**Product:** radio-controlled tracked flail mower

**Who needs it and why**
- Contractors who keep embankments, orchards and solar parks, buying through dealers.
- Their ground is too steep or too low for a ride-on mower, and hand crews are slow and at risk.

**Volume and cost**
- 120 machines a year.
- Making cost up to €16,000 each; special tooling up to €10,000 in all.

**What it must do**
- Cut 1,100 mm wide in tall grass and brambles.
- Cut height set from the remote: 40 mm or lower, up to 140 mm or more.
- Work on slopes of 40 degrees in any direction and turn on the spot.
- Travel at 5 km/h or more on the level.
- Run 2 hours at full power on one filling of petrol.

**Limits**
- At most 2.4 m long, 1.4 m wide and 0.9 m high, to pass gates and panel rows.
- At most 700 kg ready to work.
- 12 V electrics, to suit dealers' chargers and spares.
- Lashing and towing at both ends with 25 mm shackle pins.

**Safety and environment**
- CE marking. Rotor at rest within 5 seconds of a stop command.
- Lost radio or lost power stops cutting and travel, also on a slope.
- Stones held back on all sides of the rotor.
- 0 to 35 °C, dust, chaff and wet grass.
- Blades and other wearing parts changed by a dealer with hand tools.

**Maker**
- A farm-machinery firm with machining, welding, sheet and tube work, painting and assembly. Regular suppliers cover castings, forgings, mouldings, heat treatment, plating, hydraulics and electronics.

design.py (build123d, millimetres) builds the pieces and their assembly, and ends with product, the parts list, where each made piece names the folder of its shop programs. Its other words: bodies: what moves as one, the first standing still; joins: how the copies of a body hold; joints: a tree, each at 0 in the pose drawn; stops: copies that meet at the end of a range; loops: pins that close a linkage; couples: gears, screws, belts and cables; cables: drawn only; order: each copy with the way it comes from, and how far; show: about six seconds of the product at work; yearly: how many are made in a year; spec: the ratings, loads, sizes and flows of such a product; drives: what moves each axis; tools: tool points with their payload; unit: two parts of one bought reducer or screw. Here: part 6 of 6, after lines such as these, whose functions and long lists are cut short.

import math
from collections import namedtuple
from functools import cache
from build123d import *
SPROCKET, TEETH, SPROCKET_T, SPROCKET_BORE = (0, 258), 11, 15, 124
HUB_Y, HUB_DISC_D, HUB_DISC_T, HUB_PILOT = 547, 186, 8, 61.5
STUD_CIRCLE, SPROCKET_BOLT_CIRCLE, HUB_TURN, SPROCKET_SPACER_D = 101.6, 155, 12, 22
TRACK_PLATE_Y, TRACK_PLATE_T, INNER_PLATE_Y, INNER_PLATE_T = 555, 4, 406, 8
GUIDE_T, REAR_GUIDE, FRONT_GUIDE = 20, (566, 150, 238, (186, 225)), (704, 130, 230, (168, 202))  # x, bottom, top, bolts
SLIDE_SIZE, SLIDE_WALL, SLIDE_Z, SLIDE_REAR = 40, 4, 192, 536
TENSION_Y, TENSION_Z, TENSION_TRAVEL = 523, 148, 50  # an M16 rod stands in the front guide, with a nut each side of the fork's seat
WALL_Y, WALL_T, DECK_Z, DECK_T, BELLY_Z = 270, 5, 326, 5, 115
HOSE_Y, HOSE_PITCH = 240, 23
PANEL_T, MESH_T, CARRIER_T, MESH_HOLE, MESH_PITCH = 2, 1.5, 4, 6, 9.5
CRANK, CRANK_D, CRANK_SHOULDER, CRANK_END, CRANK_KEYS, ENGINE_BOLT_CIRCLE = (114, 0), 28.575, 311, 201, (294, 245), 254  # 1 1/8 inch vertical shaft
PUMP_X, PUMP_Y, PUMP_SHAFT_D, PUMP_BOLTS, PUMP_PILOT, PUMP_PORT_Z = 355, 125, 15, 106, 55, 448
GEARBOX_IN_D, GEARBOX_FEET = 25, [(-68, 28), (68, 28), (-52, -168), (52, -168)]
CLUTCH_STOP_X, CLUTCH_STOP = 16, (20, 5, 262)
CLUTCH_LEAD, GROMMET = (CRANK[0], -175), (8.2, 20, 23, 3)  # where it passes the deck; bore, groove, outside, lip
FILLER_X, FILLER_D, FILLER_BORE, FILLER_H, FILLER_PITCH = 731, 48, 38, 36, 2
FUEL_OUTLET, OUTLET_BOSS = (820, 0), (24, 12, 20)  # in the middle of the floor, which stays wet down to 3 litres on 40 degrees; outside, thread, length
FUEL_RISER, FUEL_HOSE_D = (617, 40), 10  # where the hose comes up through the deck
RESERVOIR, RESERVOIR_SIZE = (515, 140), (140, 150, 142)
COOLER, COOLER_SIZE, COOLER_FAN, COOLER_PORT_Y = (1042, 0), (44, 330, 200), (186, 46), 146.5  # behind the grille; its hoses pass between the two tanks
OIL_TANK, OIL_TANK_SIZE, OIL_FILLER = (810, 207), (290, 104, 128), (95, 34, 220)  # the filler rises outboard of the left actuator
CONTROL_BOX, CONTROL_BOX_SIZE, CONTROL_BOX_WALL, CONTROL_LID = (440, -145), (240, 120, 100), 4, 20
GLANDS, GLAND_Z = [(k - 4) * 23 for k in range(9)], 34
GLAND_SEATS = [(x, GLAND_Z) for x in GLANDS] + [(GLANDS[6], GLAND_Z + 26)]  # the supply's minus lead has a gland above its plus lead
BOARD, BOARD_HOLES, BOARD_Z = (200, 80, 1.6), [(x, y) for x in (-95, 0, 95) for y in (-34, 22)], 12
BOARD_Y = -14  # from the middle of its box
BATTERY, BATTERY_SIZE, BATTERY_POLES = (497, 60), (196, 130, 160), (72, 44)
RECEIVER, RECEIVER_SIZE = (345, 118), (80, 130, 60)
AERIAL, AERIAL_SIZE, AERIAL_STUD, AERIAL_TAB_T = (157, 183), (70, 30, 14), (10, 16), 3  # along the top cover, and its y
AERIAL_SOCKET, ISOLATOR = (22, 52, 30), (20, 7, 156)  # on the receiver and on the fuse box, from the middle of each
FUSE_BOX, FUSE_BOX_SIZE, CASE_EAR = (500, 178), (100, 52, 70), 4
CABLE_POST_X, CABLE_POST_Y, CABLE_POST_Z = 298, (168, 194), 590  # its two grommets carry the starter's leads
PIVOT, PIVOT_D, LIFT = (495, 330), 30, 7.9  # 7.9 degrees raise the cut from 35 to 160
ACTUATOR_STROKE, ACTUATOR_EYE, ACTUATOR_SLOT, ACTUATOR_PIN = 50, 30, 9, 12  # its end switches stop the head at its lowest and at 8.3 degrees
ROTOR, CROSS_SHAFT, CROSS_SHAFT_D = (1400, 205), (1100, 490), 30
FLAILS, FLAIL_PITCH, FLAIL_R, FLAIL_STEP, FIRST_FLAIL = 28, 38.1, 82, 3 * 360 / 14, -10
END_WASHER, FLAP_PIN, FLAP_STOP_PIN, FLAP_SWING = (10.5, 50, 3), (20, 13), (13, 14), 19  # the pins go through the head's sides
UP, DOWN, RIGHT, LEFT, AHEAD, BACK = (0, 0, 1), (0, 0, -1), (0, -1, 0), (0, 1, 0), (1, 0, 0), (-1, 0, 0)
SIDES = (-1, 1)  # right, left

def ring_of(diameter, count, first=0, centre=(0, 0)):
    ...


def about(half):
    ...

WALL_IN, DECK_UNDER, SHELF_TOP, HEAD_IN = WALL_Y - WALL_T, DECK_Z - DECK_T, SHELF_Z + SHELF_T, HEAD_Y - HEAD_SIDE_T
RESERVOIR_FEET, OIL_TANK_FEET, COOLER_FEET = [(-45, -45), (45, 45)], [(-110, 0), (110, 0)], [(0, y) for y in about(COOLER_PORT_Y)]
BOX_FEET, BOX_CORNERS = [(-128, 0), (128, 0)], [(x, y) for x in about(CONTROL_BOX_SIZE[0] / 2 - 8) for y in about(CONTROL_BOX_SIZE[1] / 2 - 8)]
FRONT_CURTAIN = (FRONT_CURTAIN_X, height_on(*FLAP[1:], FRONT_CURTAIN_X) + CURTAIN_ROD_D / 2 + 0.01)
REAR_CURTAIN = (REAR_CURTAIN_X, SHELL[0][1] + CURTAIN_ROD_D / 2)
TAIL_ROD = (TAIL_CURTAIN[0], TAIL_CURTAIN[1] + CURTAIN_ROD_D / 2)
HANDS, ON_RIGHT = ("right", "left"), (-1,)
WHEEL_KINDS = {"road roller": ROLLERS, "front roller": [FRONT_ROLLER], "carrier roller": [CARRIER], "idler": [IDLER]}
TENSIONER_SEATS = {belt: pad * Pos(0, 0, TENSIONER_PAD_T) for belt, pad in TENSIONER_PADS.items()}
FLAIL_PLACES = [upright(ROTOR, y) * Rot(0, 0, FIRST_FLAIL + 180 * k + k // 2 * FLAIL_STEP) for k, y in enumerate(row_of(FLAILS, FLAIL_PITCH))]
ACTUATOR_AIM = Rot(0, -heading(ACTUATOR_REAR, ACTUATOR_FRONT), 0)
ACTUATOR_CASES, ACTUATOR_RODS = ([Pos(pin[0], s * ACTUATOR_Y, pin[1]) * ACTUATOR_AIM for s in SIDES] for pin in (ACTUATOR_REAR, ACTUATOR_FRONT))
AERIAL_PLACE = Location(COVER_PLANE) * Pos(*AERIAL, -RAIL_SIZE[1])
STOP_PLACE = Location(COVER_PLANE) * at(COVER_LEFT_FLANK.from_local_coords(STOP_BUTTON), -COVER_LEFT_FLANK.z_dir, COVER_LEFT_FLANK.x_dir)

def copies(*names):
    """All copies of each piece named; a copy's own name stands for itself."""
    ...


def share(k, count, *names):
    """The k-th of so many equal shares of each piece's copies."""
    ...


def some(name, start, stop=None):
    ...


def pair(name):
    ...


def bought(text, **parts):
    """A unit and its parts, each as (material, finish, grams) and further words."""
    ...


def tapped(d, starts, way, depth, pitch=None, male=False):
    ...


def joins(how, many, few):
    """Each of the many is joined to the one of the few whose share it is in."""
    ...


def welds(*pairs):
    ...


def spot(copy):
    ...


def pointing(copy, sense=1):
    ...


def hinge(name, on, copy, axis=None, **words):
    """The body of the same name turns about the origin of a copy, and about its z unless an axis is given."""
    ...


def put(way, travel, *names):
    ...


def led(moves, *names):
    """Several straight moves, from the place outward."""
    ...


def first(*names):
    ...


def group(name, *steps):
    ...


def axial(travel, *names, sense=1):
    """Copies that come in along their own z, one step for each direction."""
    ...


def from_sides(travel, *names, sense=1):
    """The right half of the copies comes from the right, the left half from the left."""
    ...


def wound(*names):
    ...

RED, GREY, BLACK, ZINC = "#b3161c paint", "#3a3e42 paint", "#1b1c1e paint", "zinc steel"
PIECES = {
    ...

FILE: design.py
    **bought("variable piston pump 12 cm3, 210 bar, with charge pump, relief valves, towing bypass, oil temperature sensor and 12 V 2 A servo with its own driver", Pump=("aluminium", "aluminium", 4300, {"threads": tapped(8, [(x, 0, 0) for x in about(PUMP_BOLTS / 2)], UP, 14)}),
             Pump_shaft=("steel", "bright steel", 220)),
    **bought("orbital hydraulic wheel motor 300 cm3, 600 N m, with spring-applied brake, its release screw and four-stud hub", Wheel_motor=("cast iron", BLACK, 13000),
             Wheel_hub=("steel", BLACK, 3600, {"threads": tapped(12, [(x, y, HUB_Y - INNER_PLATE_Y) for x, y in ring_of(STUD_CIRCLE, 4)], UP, 24, 1.75, True)})),
    **bought("bevel gearbox 1:1, 20 kW at 3300 rpm, with extended output neck", Gearbox=("aluminium", "aluminium", 3600, {"threads": tapped(10, [(x, y, DECK_Z - PIVOT[1]) for x, y in GEARBOX_FEET], UP, 16)}),
             Gearbox_input=("steel", "bright steel", 900), Gearbox_output=("steel", "bright steel", 1900)),
    **bought("electric linear actuator 12 V 9 A, 4500 N, 8 mm/s, stroke 50, self-locking, with its own driver, current limit, end switches and Hall feedback, IP66", Actuator=("aluminium", BLACK, 2000), Actuator_tube=("aluminium", BLACK, 450), Actuator_rod=("stainless steel", "chrome", 650)),
    **bought("hydraulic reservoir 3 litres with return filter and breather", Reservoir=("aluminium", "aluminium", 2000, {"threads": tapped(8, [(x, y, 0) for x, y in RESERVOIR_FEET], UP, 14)})),
    **bought("air-blast oil cooler 90 W/K, its 12 V 7 A fan on a thermostat", Oil_cooler=("aluminium", BLACK, 4200, {"threads": tapped(8, [(x, y, 0) for x, y in COOLER_FEET], UP, 14)})),
    **bought("remote engine oil tank 3 litres with filler neck and dipstick", Oil_tank=("aluminium", BLACK, 1800, {"threads": tapped(8, [(x, y, 0) for x, y in OIL_TANK_FEET], UP, 14)})),
    **bought("vented fuel cap M48 x 2 with rollover valve", Fuel_cap=("PA6", "black plastic", 55, {"threads": tapped(FILLER_D, [(0, 0, 0)], DOWN, 24, FILLER_PITCH)})),
    **bought("fuel tap M12 with sealing washer, strainer and 8 mm hose tail", Fuel_tap=("brass", "brass", 60, {"threads": tapped(12, [(0, 0, 0)], DOWN, 12, 1.75, True)})),
    **bought("AGM starter battery 12 V 30 Ah", Battery=("lead and PP", "black plastic", 9500)),
    **bought("fuse box 12 V with battery isolator 250 A on an extended spindle, minus bar, 40 A and 10 A fuses, IP66", Fuse_box=("PA6", "black plastic", 480)),
    **bought("radio receiver 2.4 GHz 12 V 0.3 A with RS-485 output and two monitored stop relays, IP66", Receiver=("PA6", "yellow plastic", 450)),
    **bought("low-profile aerial 2.4 GHz on an M10 stud, with coaxial lead, IP67", Aerial=("PA6", "yellow plastic", 45, {"threads": tapped(AERIAL_STUD[0], [(0, 0, 0)], DOWN, AERIAL_STUD[1], male=True)})),
    **bought("die-cast enclosure 240 x 120 x 120 with gasket, IP66", Control_lid=("aluminium", "#8d9194 paint", 480), Control_box=("aluminium", "#8d9194 paint", 1100, {
        "threads": tapped(4, [(x, y, CONTROL_BOX_SIZE[2]) for x, y in BOX_CORNERS], DOWN, 14) + tapped(3, [(x, y + BOARD_Y, BOARD_Z) for x, y in BOARD_HOLES], DOWN, 8)
        + tapped(12, [(x, CONTROL_BOX_SIZE[1] / 2, z) for x, z in GLAND_SEATS], RIGHT, CONTROL_BOX_WALL, 1.5)})),
    **bought("emergency stop button 22 mm, 40 mm head, twist release, 2 NC", Stop_button=("PA6", "black plastic", 14, {"threads": tapped(22, [(0, 0, -0.5)], DOWN, 12.5, 1.5, True)}),
             Stop_head=("PA6", "red plastic", 14), Stop_nut=("PA6", "grey plastic", 4, {"threads": tapped(22, [(0, 0, -PANEL_T)], DOWN, 6, 1.5)}), Stop_contacts=("PA6", "grey plastic", 28)),
}
PIECES["Front guide"]["threads"] = tapped(16, [(TENSION_Y - INNER_PLATE_Y, TENSION_Z - SLIDE_Z, -GUIDE_T / 2)], UP, GUIDE_T, 2)
PIECES["Filler neck"]["threads"] = tapped(FILLER_D, [(0, 0, FILLER_H)], DOWN, 17, FILLER_PITCH, True)

WHEEL_NAMES = [f"{hand} {kind}" + (f" {k + 1}" if len(points) > 1 else "") for kind, points in WHEEL_KINDS.items() for hand in HANDS for k in range(len(points))]
WHEEL_RIMS = [share(k, 6, "Roller rim") for k in range(6)] + [share(k, 4, "Small rim") for k in range(4)] + [[copy] for copy in copies("Idler")]
FORK_PLATES = ("Fork slide", "Fork back", "Fork cheek", "Fork lower rib", "Tension seat")
HEAD_FRAME = ("Head shell", "Head side right", "Head side left", "Outer upright", "Inner upright", "Upright cap", "Head beam", "Guard post", "Guard shield", "Guard gusset", "Guard runner",
              "Chain stop", "Flap pin", "Flap stop", "Skid stud", "Rotor bearing stud", "Cover boss", "Grille foot nut", "Shaft cover nut", *some("Tensioner pad", 2))
CHAINS = {f"{curtain_name.lower()} chain {k + 1}": (copy, on, rod) for curtain_name, on, rod in (("Tail", "chassis", TAIL_ROD), ("Rear", "lift", REAR_CURTAIN), ("Front", "flap", FRONT_CURTAIN))
          for k, copy in enumerate(copies(f"{curtain_name} chain"))}
AXLE_PARTS = ("Wheel axle", "Axle sleeve", "Bearing spacer", "Bearing inner ring")

BODIES = {
    "chassis": ["Deck-1"],
    **{f"{hand} track": share(k, 2, "Wheel hub", "Hub disc", "Hub nut", "Sprocket", "Sprocket spacer", "Sprocket screw") for k, hand in enumerate(HANDS)},
    **{f"{hand} fork": share(k, 2, *FORK_PLATES, "Idler bolt") + [pair("Fork upper rib")[k]] + share(10 + k, 12, *AXLE_PARTS) for k, hand in enumerate(HANDS)},
    **{f"{hand} tension nut": share(k, 2, "Tension nut") for k, hand in enumerate(HANDS)},
    **{name: WHEEL_RIMS[k] + share(k, 12, "Wheel barrel", "Bearing outer ring", "Wheel seal") for k, name in enumerate(WHEEL_NAMES)},
    "crankshaft": copies("Crankshaft", "Crank key", "Crank pulley", "Clutch pulley", "Crank bolt"),
    **{f"{hand} pump": share(k, 2, "Pump shaft", "Pump key", "Pump pulley", "Pump set screw") for k, hand in enumerate(HANDS)},
    "gearbox input": copies("Gearbox input", "Input pulley", "Shaft key-1", "Pulley set screw-1"),
    "gearbox output": copies("Gearbox output", "Arm pulley-1", "Shaft key-2", "Pulley set screw-2"),
    **{f"{belt} tensioner": copies(f"{belt.capitalize()} tensioner roller") for belt in TENSIONER_SEATS},
    "lift": copies(*HEAD_FRAME, *pair("Arm"), "Arm boss", "Arm flange", "Pivot bush", "Arm mesh", "Arm bolt", *some("Mesh screw", 4), *some("Mesh nut", 4), "Grille foot", "Grille rib", "Grille cheek", "Pulley hood", "Grille rod",
                   "Cheek mesh", "Arm belt cover", "Arm belt guard", "Grille screw", "Grille foot screw", "Belt guard", "Guard screw", "Shaft cover", "Shaft cover screw", *pair("Skid"), "Skid nut", "Rear chain rod", *some("Rod nut", 2),
                   "Flap pivot screw", "Upright bearing bolt", *some("End washer", 4), "Arm belt", "Side belt", "Arm tensioner", "Arm tensioner screw", "Side tensioner", "Side tensioner screw",
                   *[f"{shaft} bearing {part}" for shaft in ("Shaft", "Rotor") for part in ("housing", "outer ring", "nut")], "Shaft bearing bolt", "Slot filler", "Cover bolt"),
    **{f"{hand} actuator": share(k, 2, "Actuator", "Actuator tube") + share(2 * k, 4, "Actuator pin", "Actuator nut") for k, hand in enumerate(HANDS)},
    **{f"{hand} rod": share(k, 2, "Actuator rod") + share(2 * k + 1, 4, "Actuator pin", "Actuator nut") for k, hand in enumerate(HANDS)},
    "cross shaft": copies("Cross shaft", "Shaft bearing inner ring", "Arm pulley-2", "Pulley set screw-3", *some("Shaft key", 2), "Top pulley", "End washer-3", "End bolt-3", *some("Bearing grub screw", 0, 4)),
    "rotor": copies("Rotor tube", "Rotor disc", "Balance weight", "Drive stub", "Idle stub", "Rotor lug", "Flail bush", "Flail bolt", "Flail nut", "Rotor bearing inner ring", "Rotor key", "Rotor pulley", "End washer-4", "End bolt-4",
                    *some("Bearing grub screw", 4)),
    **{f"blade {k + 1}": [copy] for k, copy in enumerate(copies("Y blade"))},
    "flap": copies("Flap", "Flap end", "Flap cheek", "Flap screw", "Flap nut", "Front chain rod"),
    **{name: [copy] for name, (copy, _, _) in CHAINS.items()},
    "stop button": copies("Stop head"),
}

TENSION_TURNS = 360 * TENSION_TRAVEL / 2
JOINTS = [
    *[hinge(f"{hand} track", "chassis", f"Sprocket-{k + 1}", LEFT) for k, hand in enumerate(HANDS)],
    hinge("lift", "chassis", "Pivot pin-1", RIGHT, range=[0, LIFT]),
    hinge("rotor", "lift", "Rotor tube-1", RIGHT),
    # A fork draws back to let its track off. Rod and slide leave it 15 more ahead for a track that has stretched, but its range ends at the new track
    *[{"name": f"{hand} fork", "type": "slide", "on": "chassis", "moves": f"{hand} fork", "at": spot(f"Fork slide-{k + 1}"), "axis": list(AHEAD), "range": [-TENSION_TRAVEL, 0],
       "after": {f"{hand} tension nut": TENSION_TURNS}, "holds_by": [f"Tension nut-{k + 1}", f"Tension seat-{k + 1}"]} for k, hand in enumerate(HANDS)],
    *[{**hinge(f"{hand} tension nut", "chassis", f"Tension nut-{k + 1}", range=[0, TENSION_TURNS]), "type": "screw", "pitch": 2} for k, hand in enumerate(HANDS)],
    *[hinge(name, name.replace("idler", "fork") if "idler" in name else "chassis", f"Wheel barrel-{k + 1}", LEFT) for k, name in enumerate(WHEEL_NAMES)],
    hinge("crankshaft", "chassis", "Crankshaft-1"),
    *[hinge(f"{hand} pump", "chassis", f"Pump shaft-{k + 1}") for k, hand in enumerate(HANDS)],
    hinge("gearbox input", "chassis", "Input pulley-1", UP),
    hinge("gearbox output", "chassis", "Arm pulley-1", RIGHT),
    hinge("cross shaft", "lift", "Arm pulley-2", RIGHT),
    *[hinge(f"{belt} tensioner", on, f"{belt.capitalize()} tensioner roller-1") for belt, on in zip(TENSIONER_SEATS, ("chassis", "chassis", "lift", "lift"))],
    *[hinge(f"{hand} actuator", "chassis", f"Actuator-{k + 1}", RIGHT, range=[-1, 16]) for k, hand in enumerate(HANDS)],
    *[{"name": f"{hand} rod", "type": "slide", "on": f"{hand} actuator", "moves": f"{hand} rod", "at": spot(f"Actuator rod-{k + 1}"), "axis": list(ACTUATOR_AIM.x_axis.direction),
       "range": [-ACTUATOR_STROKE, 0]} for k, hand in enumerate(HANDS)],
    *[hinge(f"blade {k + 1}", "rotor", f"Flail bush-{k // 2 + 1}", slack=True) for k in range(2 * FLAILS)],
    hinge("flap", "lift", "Flap pin-1", RIGHT, range=[0, FLAP_SWING], holds_by="load"),
    *[{**hinge(name, on, copy, RIGHT, slack=True), "at": [rod[0], spot(copy)[1], rod[1]]} for name, (copy, on, rod) in CHAINS.items()],
    {"name": "stop button", "type": "slide", "on": "chassis", "moves": "stop button", "at": spot("Stop head-1"), "axis": pointing("Stop head-1", -1), "range": [0, 5], "holds_by": ["Stop head-1", "Stop button-1"]},
]

JOINS = [  # MIG fillets; weld nuts are projection-welded or tacked, studs shot on; the flap's pins are plug-welded from inside and ground flush
    *welds((pair("Chassis wall"), "Deck"), *[(pair("Chassis wall"), beam) for beam in copies("Cross beam")], *[("Inner plate", beam) for beam in copies("Cross beam")],
           (pair("Chassis wall"), "Tail plate"), (pair("Chassis wall"), "Nose plate"), (["Tail plate", "Nose plate", "Bulkhead", "Clutch stop"], "Deck"), ("Pivot pin", pair("Chassis wall")),
           ("Tie web", "Inner plate"), ("Tie pad", "Tie web"), ("Rear guide", "Inner plate"), ("Front guide", "Inner plate")),
    *welds(("Ledge gusset", pair("Chassis wall")), ("Pivot doubler", pair("Chassis wall")), ("Pivot doubler", "Pivot pin"), (some("Tensioner pad", 0, 2), "Deck"), ("Cable post", "Shelf")),
    *welds(*[(f"{level} motor rib", to) for level in ("Upper", "Lower") for to in (pair("Chassis wall"), "Inner plate")], ("Lower motor rib", "Cross beam-1")),
    *welds(("Belly nut", "Cross beam"), ("Tank nut", "Deck"), ("Tail nut", "Tail plate"), ("Shelf nut", "Bulkhead"), (["Case nut", "Pulley guard nut"], "Shelf"), ("Foot nut", "Hoop foot"), ("Front foot nut", "Front foot"),
           ("Bow nut", pair("Brace")), (some("Panel nut", 0, 4), "Side carrier"), (some("Panel nut", 4), "Rear carrier"), ("Side panel nut", "Side carrier"), (["Grille foot nut", "Shaft cover nut"], "Head shell")),
    *welds(("Fork slide", "Fork back"), ("Fork cheek", "Fork back"), ("Fork lower rib", "Fork back"), (pair("Fork upper rib"), "Fork back"), ("Tension seat", "Fork lower rib"), ("Tension seat", pair("Fork upper rib")),
           ("Fork lower rib", copies("Fork cheek")[1::2]), (pair("Fork upper rib"), copies("Fork cheek")[1::2])),
    *welds((["Tank shell", "Tank side", "Outlet boss"], "Tank base"), (["Tank side", "Filler neck"], "Tank shell")),
    *welds((pair("Lower leg"), "Hoop foot"), (pair("Brace post"), "Hoop foot"), (pair("Upper leg"), pair("Lower leg")), (pair("Upper leg"), "Hoop bar"), (pair("Brace"), pair("Brace post")),
           (pair("Brace"), pair("Upper leg")), ("Front leg", "Front foot"), ("Front leg", "Front bar"), ("Cover rail", "Hoop bar"), ("Cover rail", "Front bar"), ("Aerial tab", "Cover rail-2"), ("Actuator lug", "Front leg"),
           ("Rear carrier", pair("Lower leg")), ("Rear carrier", pair("Brace post")), ("Side carrier", pair("Lower leg")), ("Bow rim", "Bow")),
    *welds((pair("Tail cheek"), "Tail back"), (pair("Tail cheek"), "Tail chain bar"), ("Arm boss", pair("Arm")), ("Arm flange", pair("Arm")), ("Arm flange", "Arm boss"), ("Flap end", "Flap"), ("Battery stop", "Shelf")),
    *welds((["Grille rib", "Grille cheek"], "Grille foot"), *[(["Grille rib", "Grille cheek"], rod) for rod in copies("Grille rod")], (["Grille rib-1", "Grille cheek-1"], "Pulley hood"), ("Arm belt guard", "Arm belt cover")),
    *welds(([*pair("Head side"), "Outer upright", "Inner upright"], "Head shell"), (["Outer upright", "Inner upright"], "Head beam"), ("Upright cap", "Outer upright"),
           (["Guard post", "Guard shield", "Guard gusset", "Guard runner", "Tensioner pad-4"], "Head side right"), ("Tensioner pad-3", "Inner upright-1"),
           (pair("Head side"), "Chain stop"), *[(name, pair("Head side")) for name in ("Flap pin", "Flap stop", "Skid stud", "Rotor bearing stud")], ("Cover boss", "Outer upright-1"), ("Slot filler", pair("Skid"))),
    *welds((["Rotor disc", "Rotor lug"], "Rotor tube"), ("Rotor disc", ["Drive stub", "Idle stub"]), ("Balance weight", copies("Rotor disc")[::2])),
    *welds(*[(rims, f"Wheel barrel-{k + 1}") for k, rims in enumerate(WHEEL_RIMS)]),
    *joins("press", "Bearing outer ring", "Wheel barrel"),
    *joins("press", "Wheel seal", "Wheel barrel"),
    *joins("press", "Pivot bush", "Arm boss"),
]


def wheel_steps(k):
    """A wheel with its bearings, axle and seals, built on the bench; the barrel is bored once its rims are welded on."""
    mine, rings = lambda name: share(k, 12, name)[0], [share(2 * k + i, 24, "Bearing inner ring", "Bearing outer ring") for i in (0, 1)]
    rims = from_sides(30, *WHEEL_RIMS[k]) if len(WHEEL_RIMS[k]) > 1 else axial(80, *WHEEL_RIMS[k])
    return group(WHEEL_NAMES[k], first(mine("Wheel barrel")), rims, axial(28, *rings[0], sense=-1), axial(105, mine("Bearing spacer")), axial(28, *rings[1]),
                 axial(138, mine("Wheel axle"), sense=-1), axial(25, mine("Axle sleeve")), axial(24, *share(k, 12, "Wheel seal")))


def track_frame_steps(k):
    hand, out, mine = HANDS[k], Vector(0, SIDES[k], 0), lambda *names: share(k, 2, *names)
    wheels = [(i, name) for i, name in enumerate(WHEEL_NAMES[:10]) if name.startswith(hand)]
    return [
        *put(out, 330, *mine("Wheel motor", "Wheel hub")), *axial(45, *mine("Motor bolt")),
        *led([out * -19, (200, 0, 0), (0, 0, 200)], *mine("Motor nut")[::3]), *led([out * -19, (-200, 0, 0)], *mine("Motor nut")[1:3]),
        *group(f"{hand} sprocket", first(*mine("Sprocket")), axial(10, *mine("Sprocket spacer")), put(out, 10, *mine("Hub disc")), axial(85, *mine("Sprocket screw"))),
        *put(out, 130, f"@{hand} sprocket"), *axial(20, *mine("Hub nut")),
        *[step for i, name in wheels for step in wheel_steps(i) + put(UP if "carrier" in name else DOWN, 120, f"@{name}")], *axial(30, *mine("Inner axle bolt")),
        *put(AHEAD, 60, *mine("Tension rod")), *put(AHEAD, 155, *mine("Rod jam nut")), *put(AHEAD, 60, *mine("Tension nut")), *wheel_steps(10 + k),
        *group(f"{hand} fork", first(*mine("Fork back")), put(BACK, 20, *mine("Fork slide")), put(AHEAD, 20, *mine("Fork cheek")), put(out, 70, *mine("Fork lower rib")), put(BACK, 20, *mine("Tension seat")),
               put(out, 70, pair("Fork upper rib")[k]), put(AHEAD, 130, f"@{hand} idler"), axial(30, *mine("Idler bolt"))),
        *put(AHEAD, 335, f"@{hand} fork"), *led([(42, 0, 0), (0, 0, 130)], *mine("Tension locknut")),
        *put(out, 40, pair("Track plate")[k]), *axial(25, *mine("Track plate bolt", "Tie bolt")),
    ]


def keyed(pulley_copy, keys, way, travel):
    return axial(10, keys) + put(way, travel, pulley_copy)


def tensioner_steps(belt, *moves, screw=None):
    name = f"{belt} tensioner"
    return led(moves, name, f"{name} roller") + (led(screw, f"{name} screw") if screw else axial(200, f"{name} screw"))


def meshed(name, plate, mesh, fasteners, way):
    return group(name, plate, put(way, 20, mesh), axial(22, *[f"Mesh screw-{k}" for k in fasteners]), axial(15, *[f"Mesh nut-{k}" for k in fasteners]))


def with_nuts(plate, way, travel, *nuts):
    """A flat piece gets its weld nuts on the bench, and then goes in."""
    name = f"{plate.lower()} with nuts"
    return group(name, first(plate), axial(15, *nuts)) + put(way, travel, f"@{name}")


def flail_steps(k):
    mine, radial = lambda *names: share(k, FLAILS, *names), [round(c, 4) for c in FLAIL_PLACES[k].x_axis.direction]
    return [*group(f"flail {k + 1}", first(*mine("Flail bush")), put(LEFT, 15, mine("Y blade")[0]), put(RIGHT, 15, mine("Y blade")[1])), *put(radial, 40, f"@flail {k + 1}"),
            *axial(42, *mine("Flail bolt")), *axial(15, *mine("Flail nut"))]


def unit_parts(shaft, k):
    return [f"{shaft} bearing {part}-{k}" for part in ("housing", "outer ring", "inner ring")]


ORDER = [
    # the welded chassis
    *first("Cross beam"), *axial(10, "Belly nut", sense=-1), *put(UP, 70, *pair("Chassis wall")),
    *with_nuts("Deck", BACK, 1230, "Tank nut", *some("Tensioner pad", 0, 2)),
    *with_nuts("Tail plate", BACK, 20, "Tail nut"), *put(DOWN, 130, "Nose plate"), *put(UP, 20, "Bulkhead"), *axial(10, "Shelf nut"),
    *put(DOWN, 20, "Clutch stop"), *axial(10, "Pivot pin"), *axial(80, "Pivot doubler"),
    *[step for name in ("Ledge gusset", "Upper motor rib", "Lower motor rib", "Inner plate", "Tie web", "Tie pad", "Rear guide", "Front guide") for step in from_sides(20, name)],
    *track_frame_steps(0), *track_frame_steps(1),
    # engine, pumps, gearbox and their belts
    *put(UP, 200, "Grommet-1", "Hose grommet"), *put(UP, 220, "Engine", "Crankshaft", "Air cleaner", "Silencer", "Heat shield"), *led([(0, 0, -20), (-50, 0, 0), (0, 0, -220)], *copies("Engine bolt")[::3]), *axial(20, *some("Engine bolt", 1, 3)), *keyed("Crank pulley", "Crank key", DOWN, 115),
    *[step for k in (0, 1) for step in led([(0, 0, 60), (20, 0, 0), (0, 0, 170)], *share(k, 2, "Pump", "Pump shaft"))], *axial(20, "Pump bolt"), *keyed("Pump pulley", "Pump key", DOWN, 55), *axial(14, "Pump set screw"),
    *tensioner_steps("Pump", (0, 0, -45), (-85, 0, 0), (0, 0, -200)), *tensioner_steps("Clutch", (0, 0, -15), (52, 0, 0), (0, 0, -200)), *wound("Pump belt"),
    *put(DOWN, 80, "Clutch field", "Clutch pulley"), *axial(30, "Crank bolt"),
    *group("gearbox", first("Gearbox", "Gearbox input", "Gearbox output"), keyed("Arm pulley-1", "Shaft key-2", RIGHT, 55), axial(16, "Pulley set screw-2")),
    *led([(0, 0, 125), (-12, 0, 0), (0, 0, 170)], "@gearbox"), *axial(22, "Gearbox bolt"), *keyed("Input pulley", "Shaft key-1", DOWN, 45), *axial(16, "Pulley set screw-1"), *wound("Clutch belt"),
    # tanks
    *led([(0, 0, 3), (-15, 0, 0), (0, 0, 190)], "Reservoir"), *put(UP, 200, "Oil tank"), *axial(20, "Reservoir bolt"), *led([(0, 0, -20), (-100, 0, 0), (0, 0, -220)], "Oil tank bolt"),
    *group("tank", first("Tank base"), put(UP, 20, "Tank shell"), from_sides(20, "Tank side"), axial(20, "Filler neck", "Outlet boss"), axial(15, "Fuel tap"), axial(30, "Fuel cap")),
    *put(UP, 240, "@tank"), *axial(18, "Tank bolt"), *put(UP, 320, "Oil cooler"), *axial(20, "Cooler bolt"), *put(DOWN, 20, "Belly plate"), *axial(15, "Belly bolt"),
    # electrics
    *group("control box", first("Control box"), put(UP, 100, "Control board"), axial(10, "Board screw"), axial(10, "Gland"), put(UP, 10, "Control lid"), axial(30, "Lid screw")),
    *group("shelf", first("Shelf"), axial(10, "Case nut", "Pulley guard nut"), put(UP, 20, "Battery stop", "Cable post"), put(UP, 20, "Clamp rod"), axial(20, *some("Clamp nut", 0, 2)), put(BACK, 15, *some("Grommet", 1))),
    *put(UP, 20, "@shelf"), *axial(14, "Shelf bolt"), *put(UP, 20, "@control box"), *put(UP, 20, "Receiver", "Fuse box"), *axial(14, "Case screw"),
    # hoops
    *group("hoops", first("Hoop bar"), put(DOWN, 20, *pair("Upper leg")), put(DOWN, 20, *pair("Lower leg")), put(BACK, 20, *pair("Brace")), put(DOWN, 20, *pair("Brace post")),
           *[with_nuts(f"Hoop foot-{k + 1}", DOWN, 20, *share(k, 2, "Foot nut")) + with_nuts(f"Rear carrier-{k + 1}", (0, s, 0), 60, *some("Panel nut", 4 + 3 * k, 7 + 3 * k))
             + with_nuts(f"Side carrier-{k + 1}", AHEAD, 20, *some("Panel nut", 2 * k, 2 + 2 * k), *share(k, 2, "Side panel nut")) for k, s in enumerate(SIDES)],
           put(AHEAD, 20, "Cover rail"), put(AHEAD, 20, "Front bar"), from_sides(20, "Front leg"), *[with_nuts(f"Front foot-{k + 1}", DOWN, 20, *share(k, 2, "Front foot nut")) for k in (0, 1)], put(AHEAD, 20, "Actuator lug"), axial(10, "Bow nut", sense=-1),
           from_sides(20, "Bow", sense=-1), from_sides(20, "Bow rim", sense=-1), axial(12, "Bow screw"), axial(55, "Bar screw"), led([(-20, 0, 0), (0, 0, 100)], "Bar nut"),
           put(DOWN, 20, "Aerial tab"), axial(25, "Aerial"), axial(20, "Aerial nut")),
    *put(UP, 480, "@hoops"), *[step for k, s in enumerate(SIDES) for step in led([(0, 0, -22), (0, s * 60, 0), (0, 0, 200)], *share(k, 2, "Foot bolt"))],
    *led([(0, 0, -24), (100, 0, 0), (0, 0, 250)], "Front foot bolt"),
    *put(UP, 230, "Battery"), *put(UP, 60, "Battery clamp"), *axial(15, *some("Clamp nut", 2)),
    *group("tail", first("Tail back"), from_sides(20, *pair("Tail cheek")), put(DOWN, 20, "Tail chain bar"), axial(45, "Tail chain", sense=-1), axial(420, "Tail chain rod"), axial(15, *some("Rod nut", 0, 2))),
    *put(BACK, 150, "@tail"), *axial(18, "Tail bolt"),
    # the rotor and the head
    *group("rotor", first("Rotor tube"),
           *[group(f"{hand} rotor end", first(stub), put((0, -SIDES[k], 0), 95, f"Rotor disc-{2 * k + 1}"), put((0, -SIDES[k], 0), 25, f"Rotor disc-{2 * k + 2}")) + put((0, SIDES[k], 0), 100, f"@{hand} rotor end")
             for k, (hand, stub) in enumerate(zip(HANDS, ("Drive stub", "Idle stub")))],
           *[put([round(c, 4) for c in flail.x_axis.direction], 20, *share(k, FLAILS, "Rotor lug")) for k, flail in enumerate(FLAIL_PLACES)], *[flail_steps(k) for k in range(FLAILS)],
           axial(110, "Balance weight")),
    *group("head", first("Head shell"), axial(10, "Grille foot nut", "Shaft cover nut"), put((-0.6, 0, 0.8), 40, "Inner upright"), put(RIGHT, 700, "Head beam"), axial(15, "Tensioner pad-3"),
           from_sides(20, "Outer upright"), put(UP, 20, "Upright cap"), from_sides(20, *pair("Head side")), put(BACK, 80, "Chain stop"), axial(15, "Flap pin", "Flap stop", "Skid stud", "Rotor bearing stud", "Cover boss", "Tensioner pad-4"),
           put(RIGHT, 20, "Guard post", "Guard shield", "Guard gusset", "Guard runner"), put(DOWN, 350, "@rotor"),
           axial(80, *unit_parts("Rotor", 1), *unit_parts("Rotor", 2)), axial(20, "Rotor bearing nut"), axial(48, "Shaft bearing bolt", "Upright bearing bolt"),
           led([(0, 50, 0), (0, 0, 200)], *unit_parts("Shaft", 2)), led([(0, 60, 0), (0, 0, 200)], *some("Shaft bearing nut", 2)), put(RIGHT, 480, "Cross shaft"), axial(10, "Shaft key-3"),
           [{**led([(0, 22, 0), (0, 0, 200)], "Arm pulley-2")[0], "aside": {copy: [0, -30, 0] for copy in ("Cross shaft-1", "Shaft key-3")}}], axial(16, "Pulley set screw-3"),
           axial(80, *unit_parts("Shaft", 1)), axial(22, *some("Shaft bearing nut", 0, 2)), axial(10, "Bearing grub screw"), keyed("Top pulley", "Shaft key-4", RIGHT, 45), keyed("Rotor pulley", "Rotor key", RIGHT, 45),
           axial(15, *some("End washer", 2, 4)), axial(25, *some("End bolt", 2)), tensioner_steps("Side", (0, -100, 0)), wound("Side belt"), tensioner_steps("Arm", (0, -10, 0), (-250, 0, 0), screw=[(0, -200, 0), (-200, 0, 0)]),
           *[group(f"{hand} skid", first(pair("Skid")[k]), put((0, -SIDES[k], 0), 20, f"Slot filler-{k + 1}")) + put((0, SIDES[k], 0), 25, f"@{hand} skid") for k, hand in enumerate(HANDS)],
           axial(18, "Skid nut"), axial(45, "Rear chain", sense=-1), axial(1140, "Rear chain rod"), axial(15, *some("Rod nut", 2)),
           put(RIGHT, 100, "Belt guard"), axial(20, "Guard screw"),
           group("flap", first("Flap"), axial(45, "Front chain", sense=-1), axial(1130, "Front chain rod"), put(UP, 20, "Flap end")),
           put(UP, 40, "@flap"), from_sides(20, "Flap cheek"), axial(22, "Flap screw"), axial(15, "Flap nut"), axial(10, *some("End washer", 4)), axial(20, "Flap pivot screw")),
    *put(AHEAD, 300, "@head"),
    *[step for k, hand in enumerate(HANDS) for step in meshed(f"{hand} arm", first(pair("Arm")[k]) + axial(20, f"Arm boss-{k + 1}") + put(UP, 20, f"Arm flange-{k + 1}") + axial(35, f"Pivot bush-{k + 1}"), f"Arm mesh-{k + 1}", range(5 + 3 * k, 8 + 3 * k), (0, -SIDES[k], 0))
      + led([(0, SIDES[k] * 70, 0), (-125, 0, 0), (0, 0, 400)], f"@{hand} arm")],
    *axial(22, "Arm bolt"), *put((-0.8, 0, 0.6), 160, "Shaft cover"), *axial(18, *copies("Shaft cover screw")[::2]), *led([(0, -15, 0), (0, 0, 200)], "Cover bolt"),
    *led([(-200, 0, 0), (0, 0, 350)], *copies("Shaft cover screw")[1::2]), *axial(10, *some("End washer", 0, 2)), *axial(25, *some("End bolt", 0, 2)),
    *[step for k in (0, 1) for step in put((0.4, 0, 0.92), 130, *share(k, 2, "Actuator", "Actuator tube", "Actuator rod"))], *axial(48, "Actuator pin"), *axial(18, "Actuator nut"), *wound("Arm belt"),
    *led([(0, 0, 24), (0, -200, 0)], "Pulley guard"), *axial(14, "Pulley guard screw"),
    *group("grille", first("Grille foot"), put(UP, 20, "Grille rib"), put(RIGHT, 20, "Pulley hood"), from_sides(20, "Grille cheek"), put(RIGHT, 560, "Grille rod"),
           from_sides(20, "Cheek mesh", sense=-1), group("belt cover", first("Arm belt cover"), put(DOWN, 20, "Arm belt guard")), put(DOWN, 130, "@belt cover"), axial(22, *some("Mesh screw", 10)), axial(15, *some("Mesh nut", 10))),
    *led([(0, 0, 20), (35, 0, 0), (0, 0, 200)], "@grille"), *axial(18, "Grille foot screw"), *axial(14, "Grille screw"),
    # panels and tracks
    *[step for k, hand in enumerate(HANDS) for step in meshed(f"{hand} rear panel", first(f"Rear panel-{k + 1}"), f"Rear mesh-{k + 1}", (1 + 2 * k, 2 + 2 * k), (0, -SIDES[k], 0))
      + put(pointing(f"Mesh screw-{1 + 2 * k}"), 20, f"@{hand} rear panel") + put(pointing(f"Panel screw-{1 + 2 * k}"), 20, f"Side panel-{k + 1}")],
    *axial(18, "Panel screw", "Side panel screw"),
    *group("top cover", first("Top cover"), axial(15, "Stop button", "Stop head"), axial(15, "Stop nut", sense=-1), axial(10, "Stop contacts", sense=-1)),
    *put(UP, 100, "@top cover"), *axial(12, "Cover screw"), *wound("Track"),
]

SUPPLY_POLES = {6: -5, 9: 5}  # the plus and the minus lead share one terminal block


def cable(d, finish, *corners, ends_on="chassis"):
    """A cable or hose along straight runs, with bends of three and a half diameters' radius."""
    spots = [Vector(*p) for p in corners]
    ways = [(b - a).normalized() for a, b in zip(spots, spots[1:])]
    through = [(spots[0], ways[0])]
    for here, before, after in zip(spots[1:], ways, ways[1:]):
        cut = 3.5 * d * math.tan(math.radians(before.get_angle(after)) / 2)
        through += [(here - before * cut, before), (here + after * cut, after)]
    rows = [["chassis", list(point), list(way)] for point, way in through]
    return {"d": d, "finish": finish, "through": rows[:len(rows) if ends_on == "chassis" else -1] + [[ends_on, list(spots[-1]), list(ways[-1])]]}


def from_board(k, run, *corners, d=5, finish="black rubber", **words):
    """From its terminal block through the k-th gland and so far on, then along the corners."""
    x, wall_y, z = CONTROL_BOX[0] + GLAND_SEATS[k][0], CONTROL_BOX[1] + CONTROL_BOX_SIZE[1] / 2, SHELF_TOP + GLAND_SEATS[k][1]
    terminal = (x + SUPPLY_POLES.get(k, 0), CONTROL_BOX[1] + BOARD_Y + BOARD[1] / 2, SHELF_TOP + BOARD_Z + BOARD[2] + 6)
    return cable(d, finish, terminal, (x, wall_y - 14, z), (x, wall_y + run, z), *corners, **words)


def actuator_lead(k):
    s, x, socket_place = SIDES[k], CONTROL_BOX[0] + GLANDS[7 + k], ACTUATOR_CASES[k] * Pos(35, -SIDES[k] * 14, -70)
    z = (590, 578)[k]
    return from_board(7 + k, 45, (x, CONTROL_BOX[1] + CONTROL_BOX_SIZE[1] / 2 + 45, z), (622 + 10 * k, -40, z), ((socket_place * Pos(-56, 0, 0)).position), socket_place.position, d=6.5, ends_on=f"{HANDS[k]} actuator")


def loop_hose(s, k):
    """k = -1 and 1 carry the drive's oil, k = 0 releases the brake."""
    x, y, z = PUMP_X + k * HOSE_PITCH, s * HOSE_Y, SPROCKET[1] - k * HOSE_PITCH
    return cable(15 if k else 8, "black rubber", (x, s * (PUMP_Y + 62), PUMP_PORT_Z), (x, y, PUMP_PORT_Z), (x, y, z), (SPROCKET[0] + 32, y, z))


POLE_Y, POLE_Z, FUSE_TOP = BATTERY[1] + BATTERY_POLES[1] + 8, SHELF_TOP + BATTERY_SIZE[2] + 7, SHELF_TOP + FUSE_BOX_SIZE[2]
MINUS_X, PLUS_X = (BATTERY[0] + x for x in about(BATTERY_POLES[0]))
FUSE_FRONT, COOLER_BACK, AERIAL_LEAD = FUSE_BOX[0] + FUSE_BOX_SIZE[0] / 2 - 1, COOLER[0] - COOLER_SIZE[0] / 2, (AERIAL_PLACE * Pos(0, 0, -AERIAL_STUD[1])).position
SOCKET_X, SOCKET_Y, SOCKET_Z = RECEIVER[0] + AERIAL_SOCKET[0] + 4.5, RECEIVER[1] + AERIAL_SOCKET[1], SHELF_TOP + RECEIVER_SIZE[2] + AERIAL_SOCKET[2] - 6
CHARGE_Z, CHARGE_X, RESERVOIR_X, RESERVOIR_Y = PUMP_PORT_Z - 30, PUMP_X + 50, RESERVOIR[0] - RESERVOIR_SIZE[0] / 2, RESERVOIR[1] - RESERVOIR_SIZE[1] / 2

# Supply rails
#   12 V battery rail: 30 Ah battery, through the isolator and 16 mm2 to the starter's solenoid (150 A). The 30 A alternator's regulator feeds that terminal
#     over 6 mm2 and a fusible link, and so charges the battery; mowing draws 21 A. Battery minus goes to the starter's body (16 mm2) and to the fuse box's minus bar (6 mm2).
#   12 V switched rail: 40 A fuse in the fuse box; 6 mm2 plus and 6 mm2 minus to the control board.
#   12 V drive rail: behind the board's 40 A stop relay; it feeds clutch, servos and actuators, each through its own fuse.
#   12 V ignition rail: from the drive rail, through a 7.5 A fuse and a second stop relay.
#   5 V logic rail: regulator on the board, 0.3 A, behind the 1 A fuse of radio and stop loops.
# The stop has two channels: each relay's coil is fed through the receiver's stop relays and its own contact of the stop button, and either relay stops the engine.
# The controller reads both rails, starts nothing if a relay has stuck, and starts nothing again when the button is released.
# Loads, each with its driver and its cable (gland 1 is the rearmost); at each unit the lead ends in a keyed plug
#   gland 1: engine harness, 6 x 0.75 mm2; ignition and injection 4 A, the coil of the engine's start relay on a MOSFET output, speed command to the governor, speed pulse, oil switch.
#     The clutch is let in at idle, and the engine then runs up
#   glands 2 and 3: right and left pump servo, 2 A each through a 3 A fuse, with a command pulse and a position signal; without current they spring to neutral and the brakes close.
#     The left lead also brings the oil's temperature; above 85 C the controller slows the tracks
#   gland 4: rotor clutch, 5 A through a 7.5 A fuse, on a MOSFET output with a flywheel diode; without current it brakes the rotor
#   gland 5: radio receiver, 12 V 0.3 A, its data line and its stop relays
#   gland 6: stop button, a feed and two normally closed contacts
#   glands 7 and 10: plus and minus from the fuse box
#   glands 8 and 9: right and left lift actuator, 9 A each through a 15 A fuse and 1.5 mm2 to its own driver, with two command lines and its Hall counter, which either end switch sets
#   from the fuse box: the oil cooler's fan, 7 A through a 10 A fuse and its own thermostat, on a twin lead
# Between their glands and grommets the leads are tied in looms and clipped to the frame; ties and clips are left out
CABLES = [
    cable(8, "red rubber", (PLUS_X, POLE_Y, POLE_Z), (PLUS_X, 150, POLE_Z), (FUSE_BOX[0] - 10, 168, 630), (FUSE_BOX[0] - 10, 168, FUSE_TOP)),  # battery plus
    cable(8, "red rubber", (FUSE_BOX[0] - 36, CABLE_POST_Y[1], FUSE_TOP), *[(x, CABLE_POST_Y[1], CABLE_POST_Z) for x in (FUSE_BOX[0] - 36, 274)], (240, 135, 495), (204, 135, 495)),  # starter
    cable(8, "black rubber", (MINUS_X, POLE_Y, POLE_Z), (MINUS_X, 140, POLE_Z), *[(x, CABLE_POST_Y[0], CABLE_POST_Z) for x in (400, 278)], (236, 135, 535), (204, 135, 535)),  # battery minus, to the starter's body
    cable(5, "black rubber", (MINUS_X + 8, POLE_Y - 8, POLE_Z), (468, POLE_Y - 8, POLE_Z), (468, 166, POLE_Z), (468, 166, FUSE_TOP)),  # battery minus, to the fuse box
    cable(5, "red rubber", (228, 90, 486), (228, 135, 486), (204, 135, 486)),  # charge lead, from the regulator to the starter's terminal
    cable(3, "black rubber", AERIAL_LEAD, (AERIAL_LEAD.X, AERIAL[1], SOCKET_Z), (400, AERIAL[1], SOCKET_Z), (385, SOCKET_Y, SOCKET_Z), (SOCKET_X, SOCKET_Y, SOCKET_Z)),  # aerial
    from_board(0, 50, (275, -35, 522), (255, -120, 505), (214, -120, 505), d=6.5),
    from_board(1, 62, (371, -23, 458), (PUMP_X, -59, 452), (PUMP_X, -59, 430)),
    from_board(2, 62, (394, -23, 460), (PUMP_X, 59, 452), (PUMP_X, 59, 430)),
    from_board(3, 60, (417, -25, 365), (300, -25, 365), (262, -55, 365), (215, CLUTCH_LEAD[1], 365), (*CLUTCH_LEAD, 365), (*CLUTCH_LEAD, CLUTCH_STOP[2]), (CRANK[0], -95, CLUTCH_STOP[2])),
    from_board(4, 75, (367, -10, 514), (367, 39, 514)),
    from_board(5, 45, (463, -40, 625), (350, -40, 625), (STOP_PLACE * Pos(0, 0, -90)).position, (STOP_PLACE * Pos(0, 0, -47)).position),
    *[from_board(k, 55, (604, -30, z), (604, FUSE_BOX[1], z), (FUSE_FRONT, FUSE_BOX[1], z), finish=finish)  # the board's supply
      for k, finish in ((6, "red rubber"), (9, "black rubber")) for z in [SHELF_TOP + GLAND_SEATS[k][1]]],
    cable(6, "black rubber", (FUSE_FRONT, 162, 508), (630, 162, 508), (630, COOLER_PORT_Y, 445), (COOLER_BACK, COOLER_PORT_Y, 445)),  # oil cooler's fan
    actuator_lead(0), actuator_lead(1),
    *[loop_hose(s, k) for s in SIDES for k in (-1, 0, 1)],
    *[cable(12, "black rubber", (CHARGE_X, PUMP_Y + y, CHARGE_Z), (RESERVOIR_X, PUMP_Y + y, CHARGE_Z)) for y in about(22)],  # suction and case drain
    *[cable(12, "black rubber", (CHARGE_X, y - PUMP_Y, CHARGE_Z), (490 - y, y - PUMP_Y, CHARGE_Z), (490 - y, RESERVOIR_Y, CHARGE_Z)) for y in about(22)],
    *[cable(12, "black rubber", (RESERVOIR_X + RESERVOIR_SIZE[0], COOLER_PORT_Y, z), (COOLER_BACK, COOLER_PORT_Y, z)) for z in (365, 405)],  # the case drains' oil, to the cooler and back to the filter
    cable(FUEL_HOSE_D, "black rubber", (*FUEL_OUTLET, DECK_Z - OUTLET_BOSS[2] - 36), (*FUEL_OUTLET, 230), (*FUEL_RISER, 230), (*FUEL_RISER, 402), (420, 26, 402), (233, 26, 402)),  # petrol
    *[cable(12, "black rubber", (CRANK[0] - 30, 150, start), (CRANK[0] - 30, 223, start), *bend, (OIL_TANK[0] - OIL_TANK_SIZE[0] / 2, 223, end))
      for start, end, bend in ((366, 366, []), (426, 386, [(180, 223, 426), (280, 223, 386)]))],  # engine oil to its tank and back
]

product = {
    "name": "Radio-controlled tracked flail mower",
    "yearly": 120,
    "pieces": PIECES,
    "bodies": BODIES,
    "joins": JOINS,
    "joints": JOINTS,
    "stops": [{"joint": "flap", "at": 0, "between": ["Flap cheek-1", "Flap stop-1"]}, {"joint": "flap", "at": FLAP_SWING, "between": ["Flap-1", "Head shell-1"]}],
    # The head's weight keeps each rod's pin at the rear end of its slot; the float beyond has no joint
    "loops": [{"between": [f"{hand} rod", "lift"], "at": spot(f"Actuator rod-{k + 1}"), "axis": list(LEFT)} for k, hand in enumerate(HANDS)],
    "couples": [
        {"follows": "cross shaft", "drive": "rotor", "between": ["Top pulley-1", "Rotor pulley-1"], "belt": "Side belt-1"},
        {"follows": "gearbox output", "drive": "cross shaft", "between": ["Arm pulley-1", "Arm pulley-2"], "belt": "Arm belt-1"},
        {"follows": "gearbox input", "drive": "gearbox output", "ratio": -1, "between": ["Gearbox input-1", "Gearbox output-1"], "unit": True},
        {"follows": "crankshaft", "drive": "gearbox input", "between": ["Clutch pulley-1", "Input pulley-1"], "belt": "Clutch belt-1"},
        *[{"follows": f"{hand} pump", "drive": "crankshaft", "between": [f"Pump pulley-{k + 1}", "Crank pulley-1"], "belt": "Pump belt-1"} for k, hand in enumerate(HANDS)],
        *[{"follows": name, "drive": f"{hand} track", "between": [rims[-1 if "carrier" in name else 0], f"Sprocket-{k + 1}"], "belt": f"Track-{k + 1}"}
          for name, rims in zip(WHEEL_NAMES, WHEEL_RIMS) for k, hand in enumerate(HANDS) if name.startswith(hand)],
        *[{"follows": f"{belt} tensioner", "drive": drive, "between": [f"{belt.capitalize()} tensioner roller-1", pulley_copy], "belt": f"{belt.capitalize()} belt-1", "crossed": True} for belt, drive, pulley_copy in (
            ("pump", "crankshaft", "Crank pulley-1"), ("clutch", "gearbox input", "Input pulley-1"), ("arm", "cross shaft", "Arm pulley-2"), ("side", "rotor", "Rotor pulley-1"))],
    ],
    "drives": [
        *[{"joint": f"{hand} track", "by": [f"Wheel motor-{k + 1}", f"Wheel hub-{k + 1}"], "rated": 500, "peak": 600, "speed": 756, "brake": True} for k, hand in enumerate(HANDS)],  # 126 rpm: 6 km/h
        {"joint": "lift", "by": ["Actuator-1", "Actuator rod-1"], "rated": 2800, "peak": 2800, "speed": 1.4, "brake": True},
        {"joint": "rotor", "by": ["Engine-1", "Crankshaft-1"], "rated": 52, "peak": 57, "speed": 17340, "brake": True},  # 2890 rpm
    ],
    "tools": [{"on": "Head shell-1", "at": [ROTOR[0], 0, ROTOR[1]], "payload_kg": 0}],  # the head is its only tool
    "cables": CABLES,
    "order": ORDER,
    "show": [{"move": {"lift": LIFT}, "seconds": 1.2}, {"move": {"lift": 0, "rotor": 720}, "seconds": 1.2},
             {"move": {"right track": 360, "left track": 360, "rotor": 3600}, "seconds": 2.4, "steady": True}, {"move": {"right track": 540, "left track": 180, "rotor": 5040}, "seconds": 1.2, "steady": True}],
    "spec": {"size": [2100, 1260, 808], "grams": 550000, "volts": 12},
}
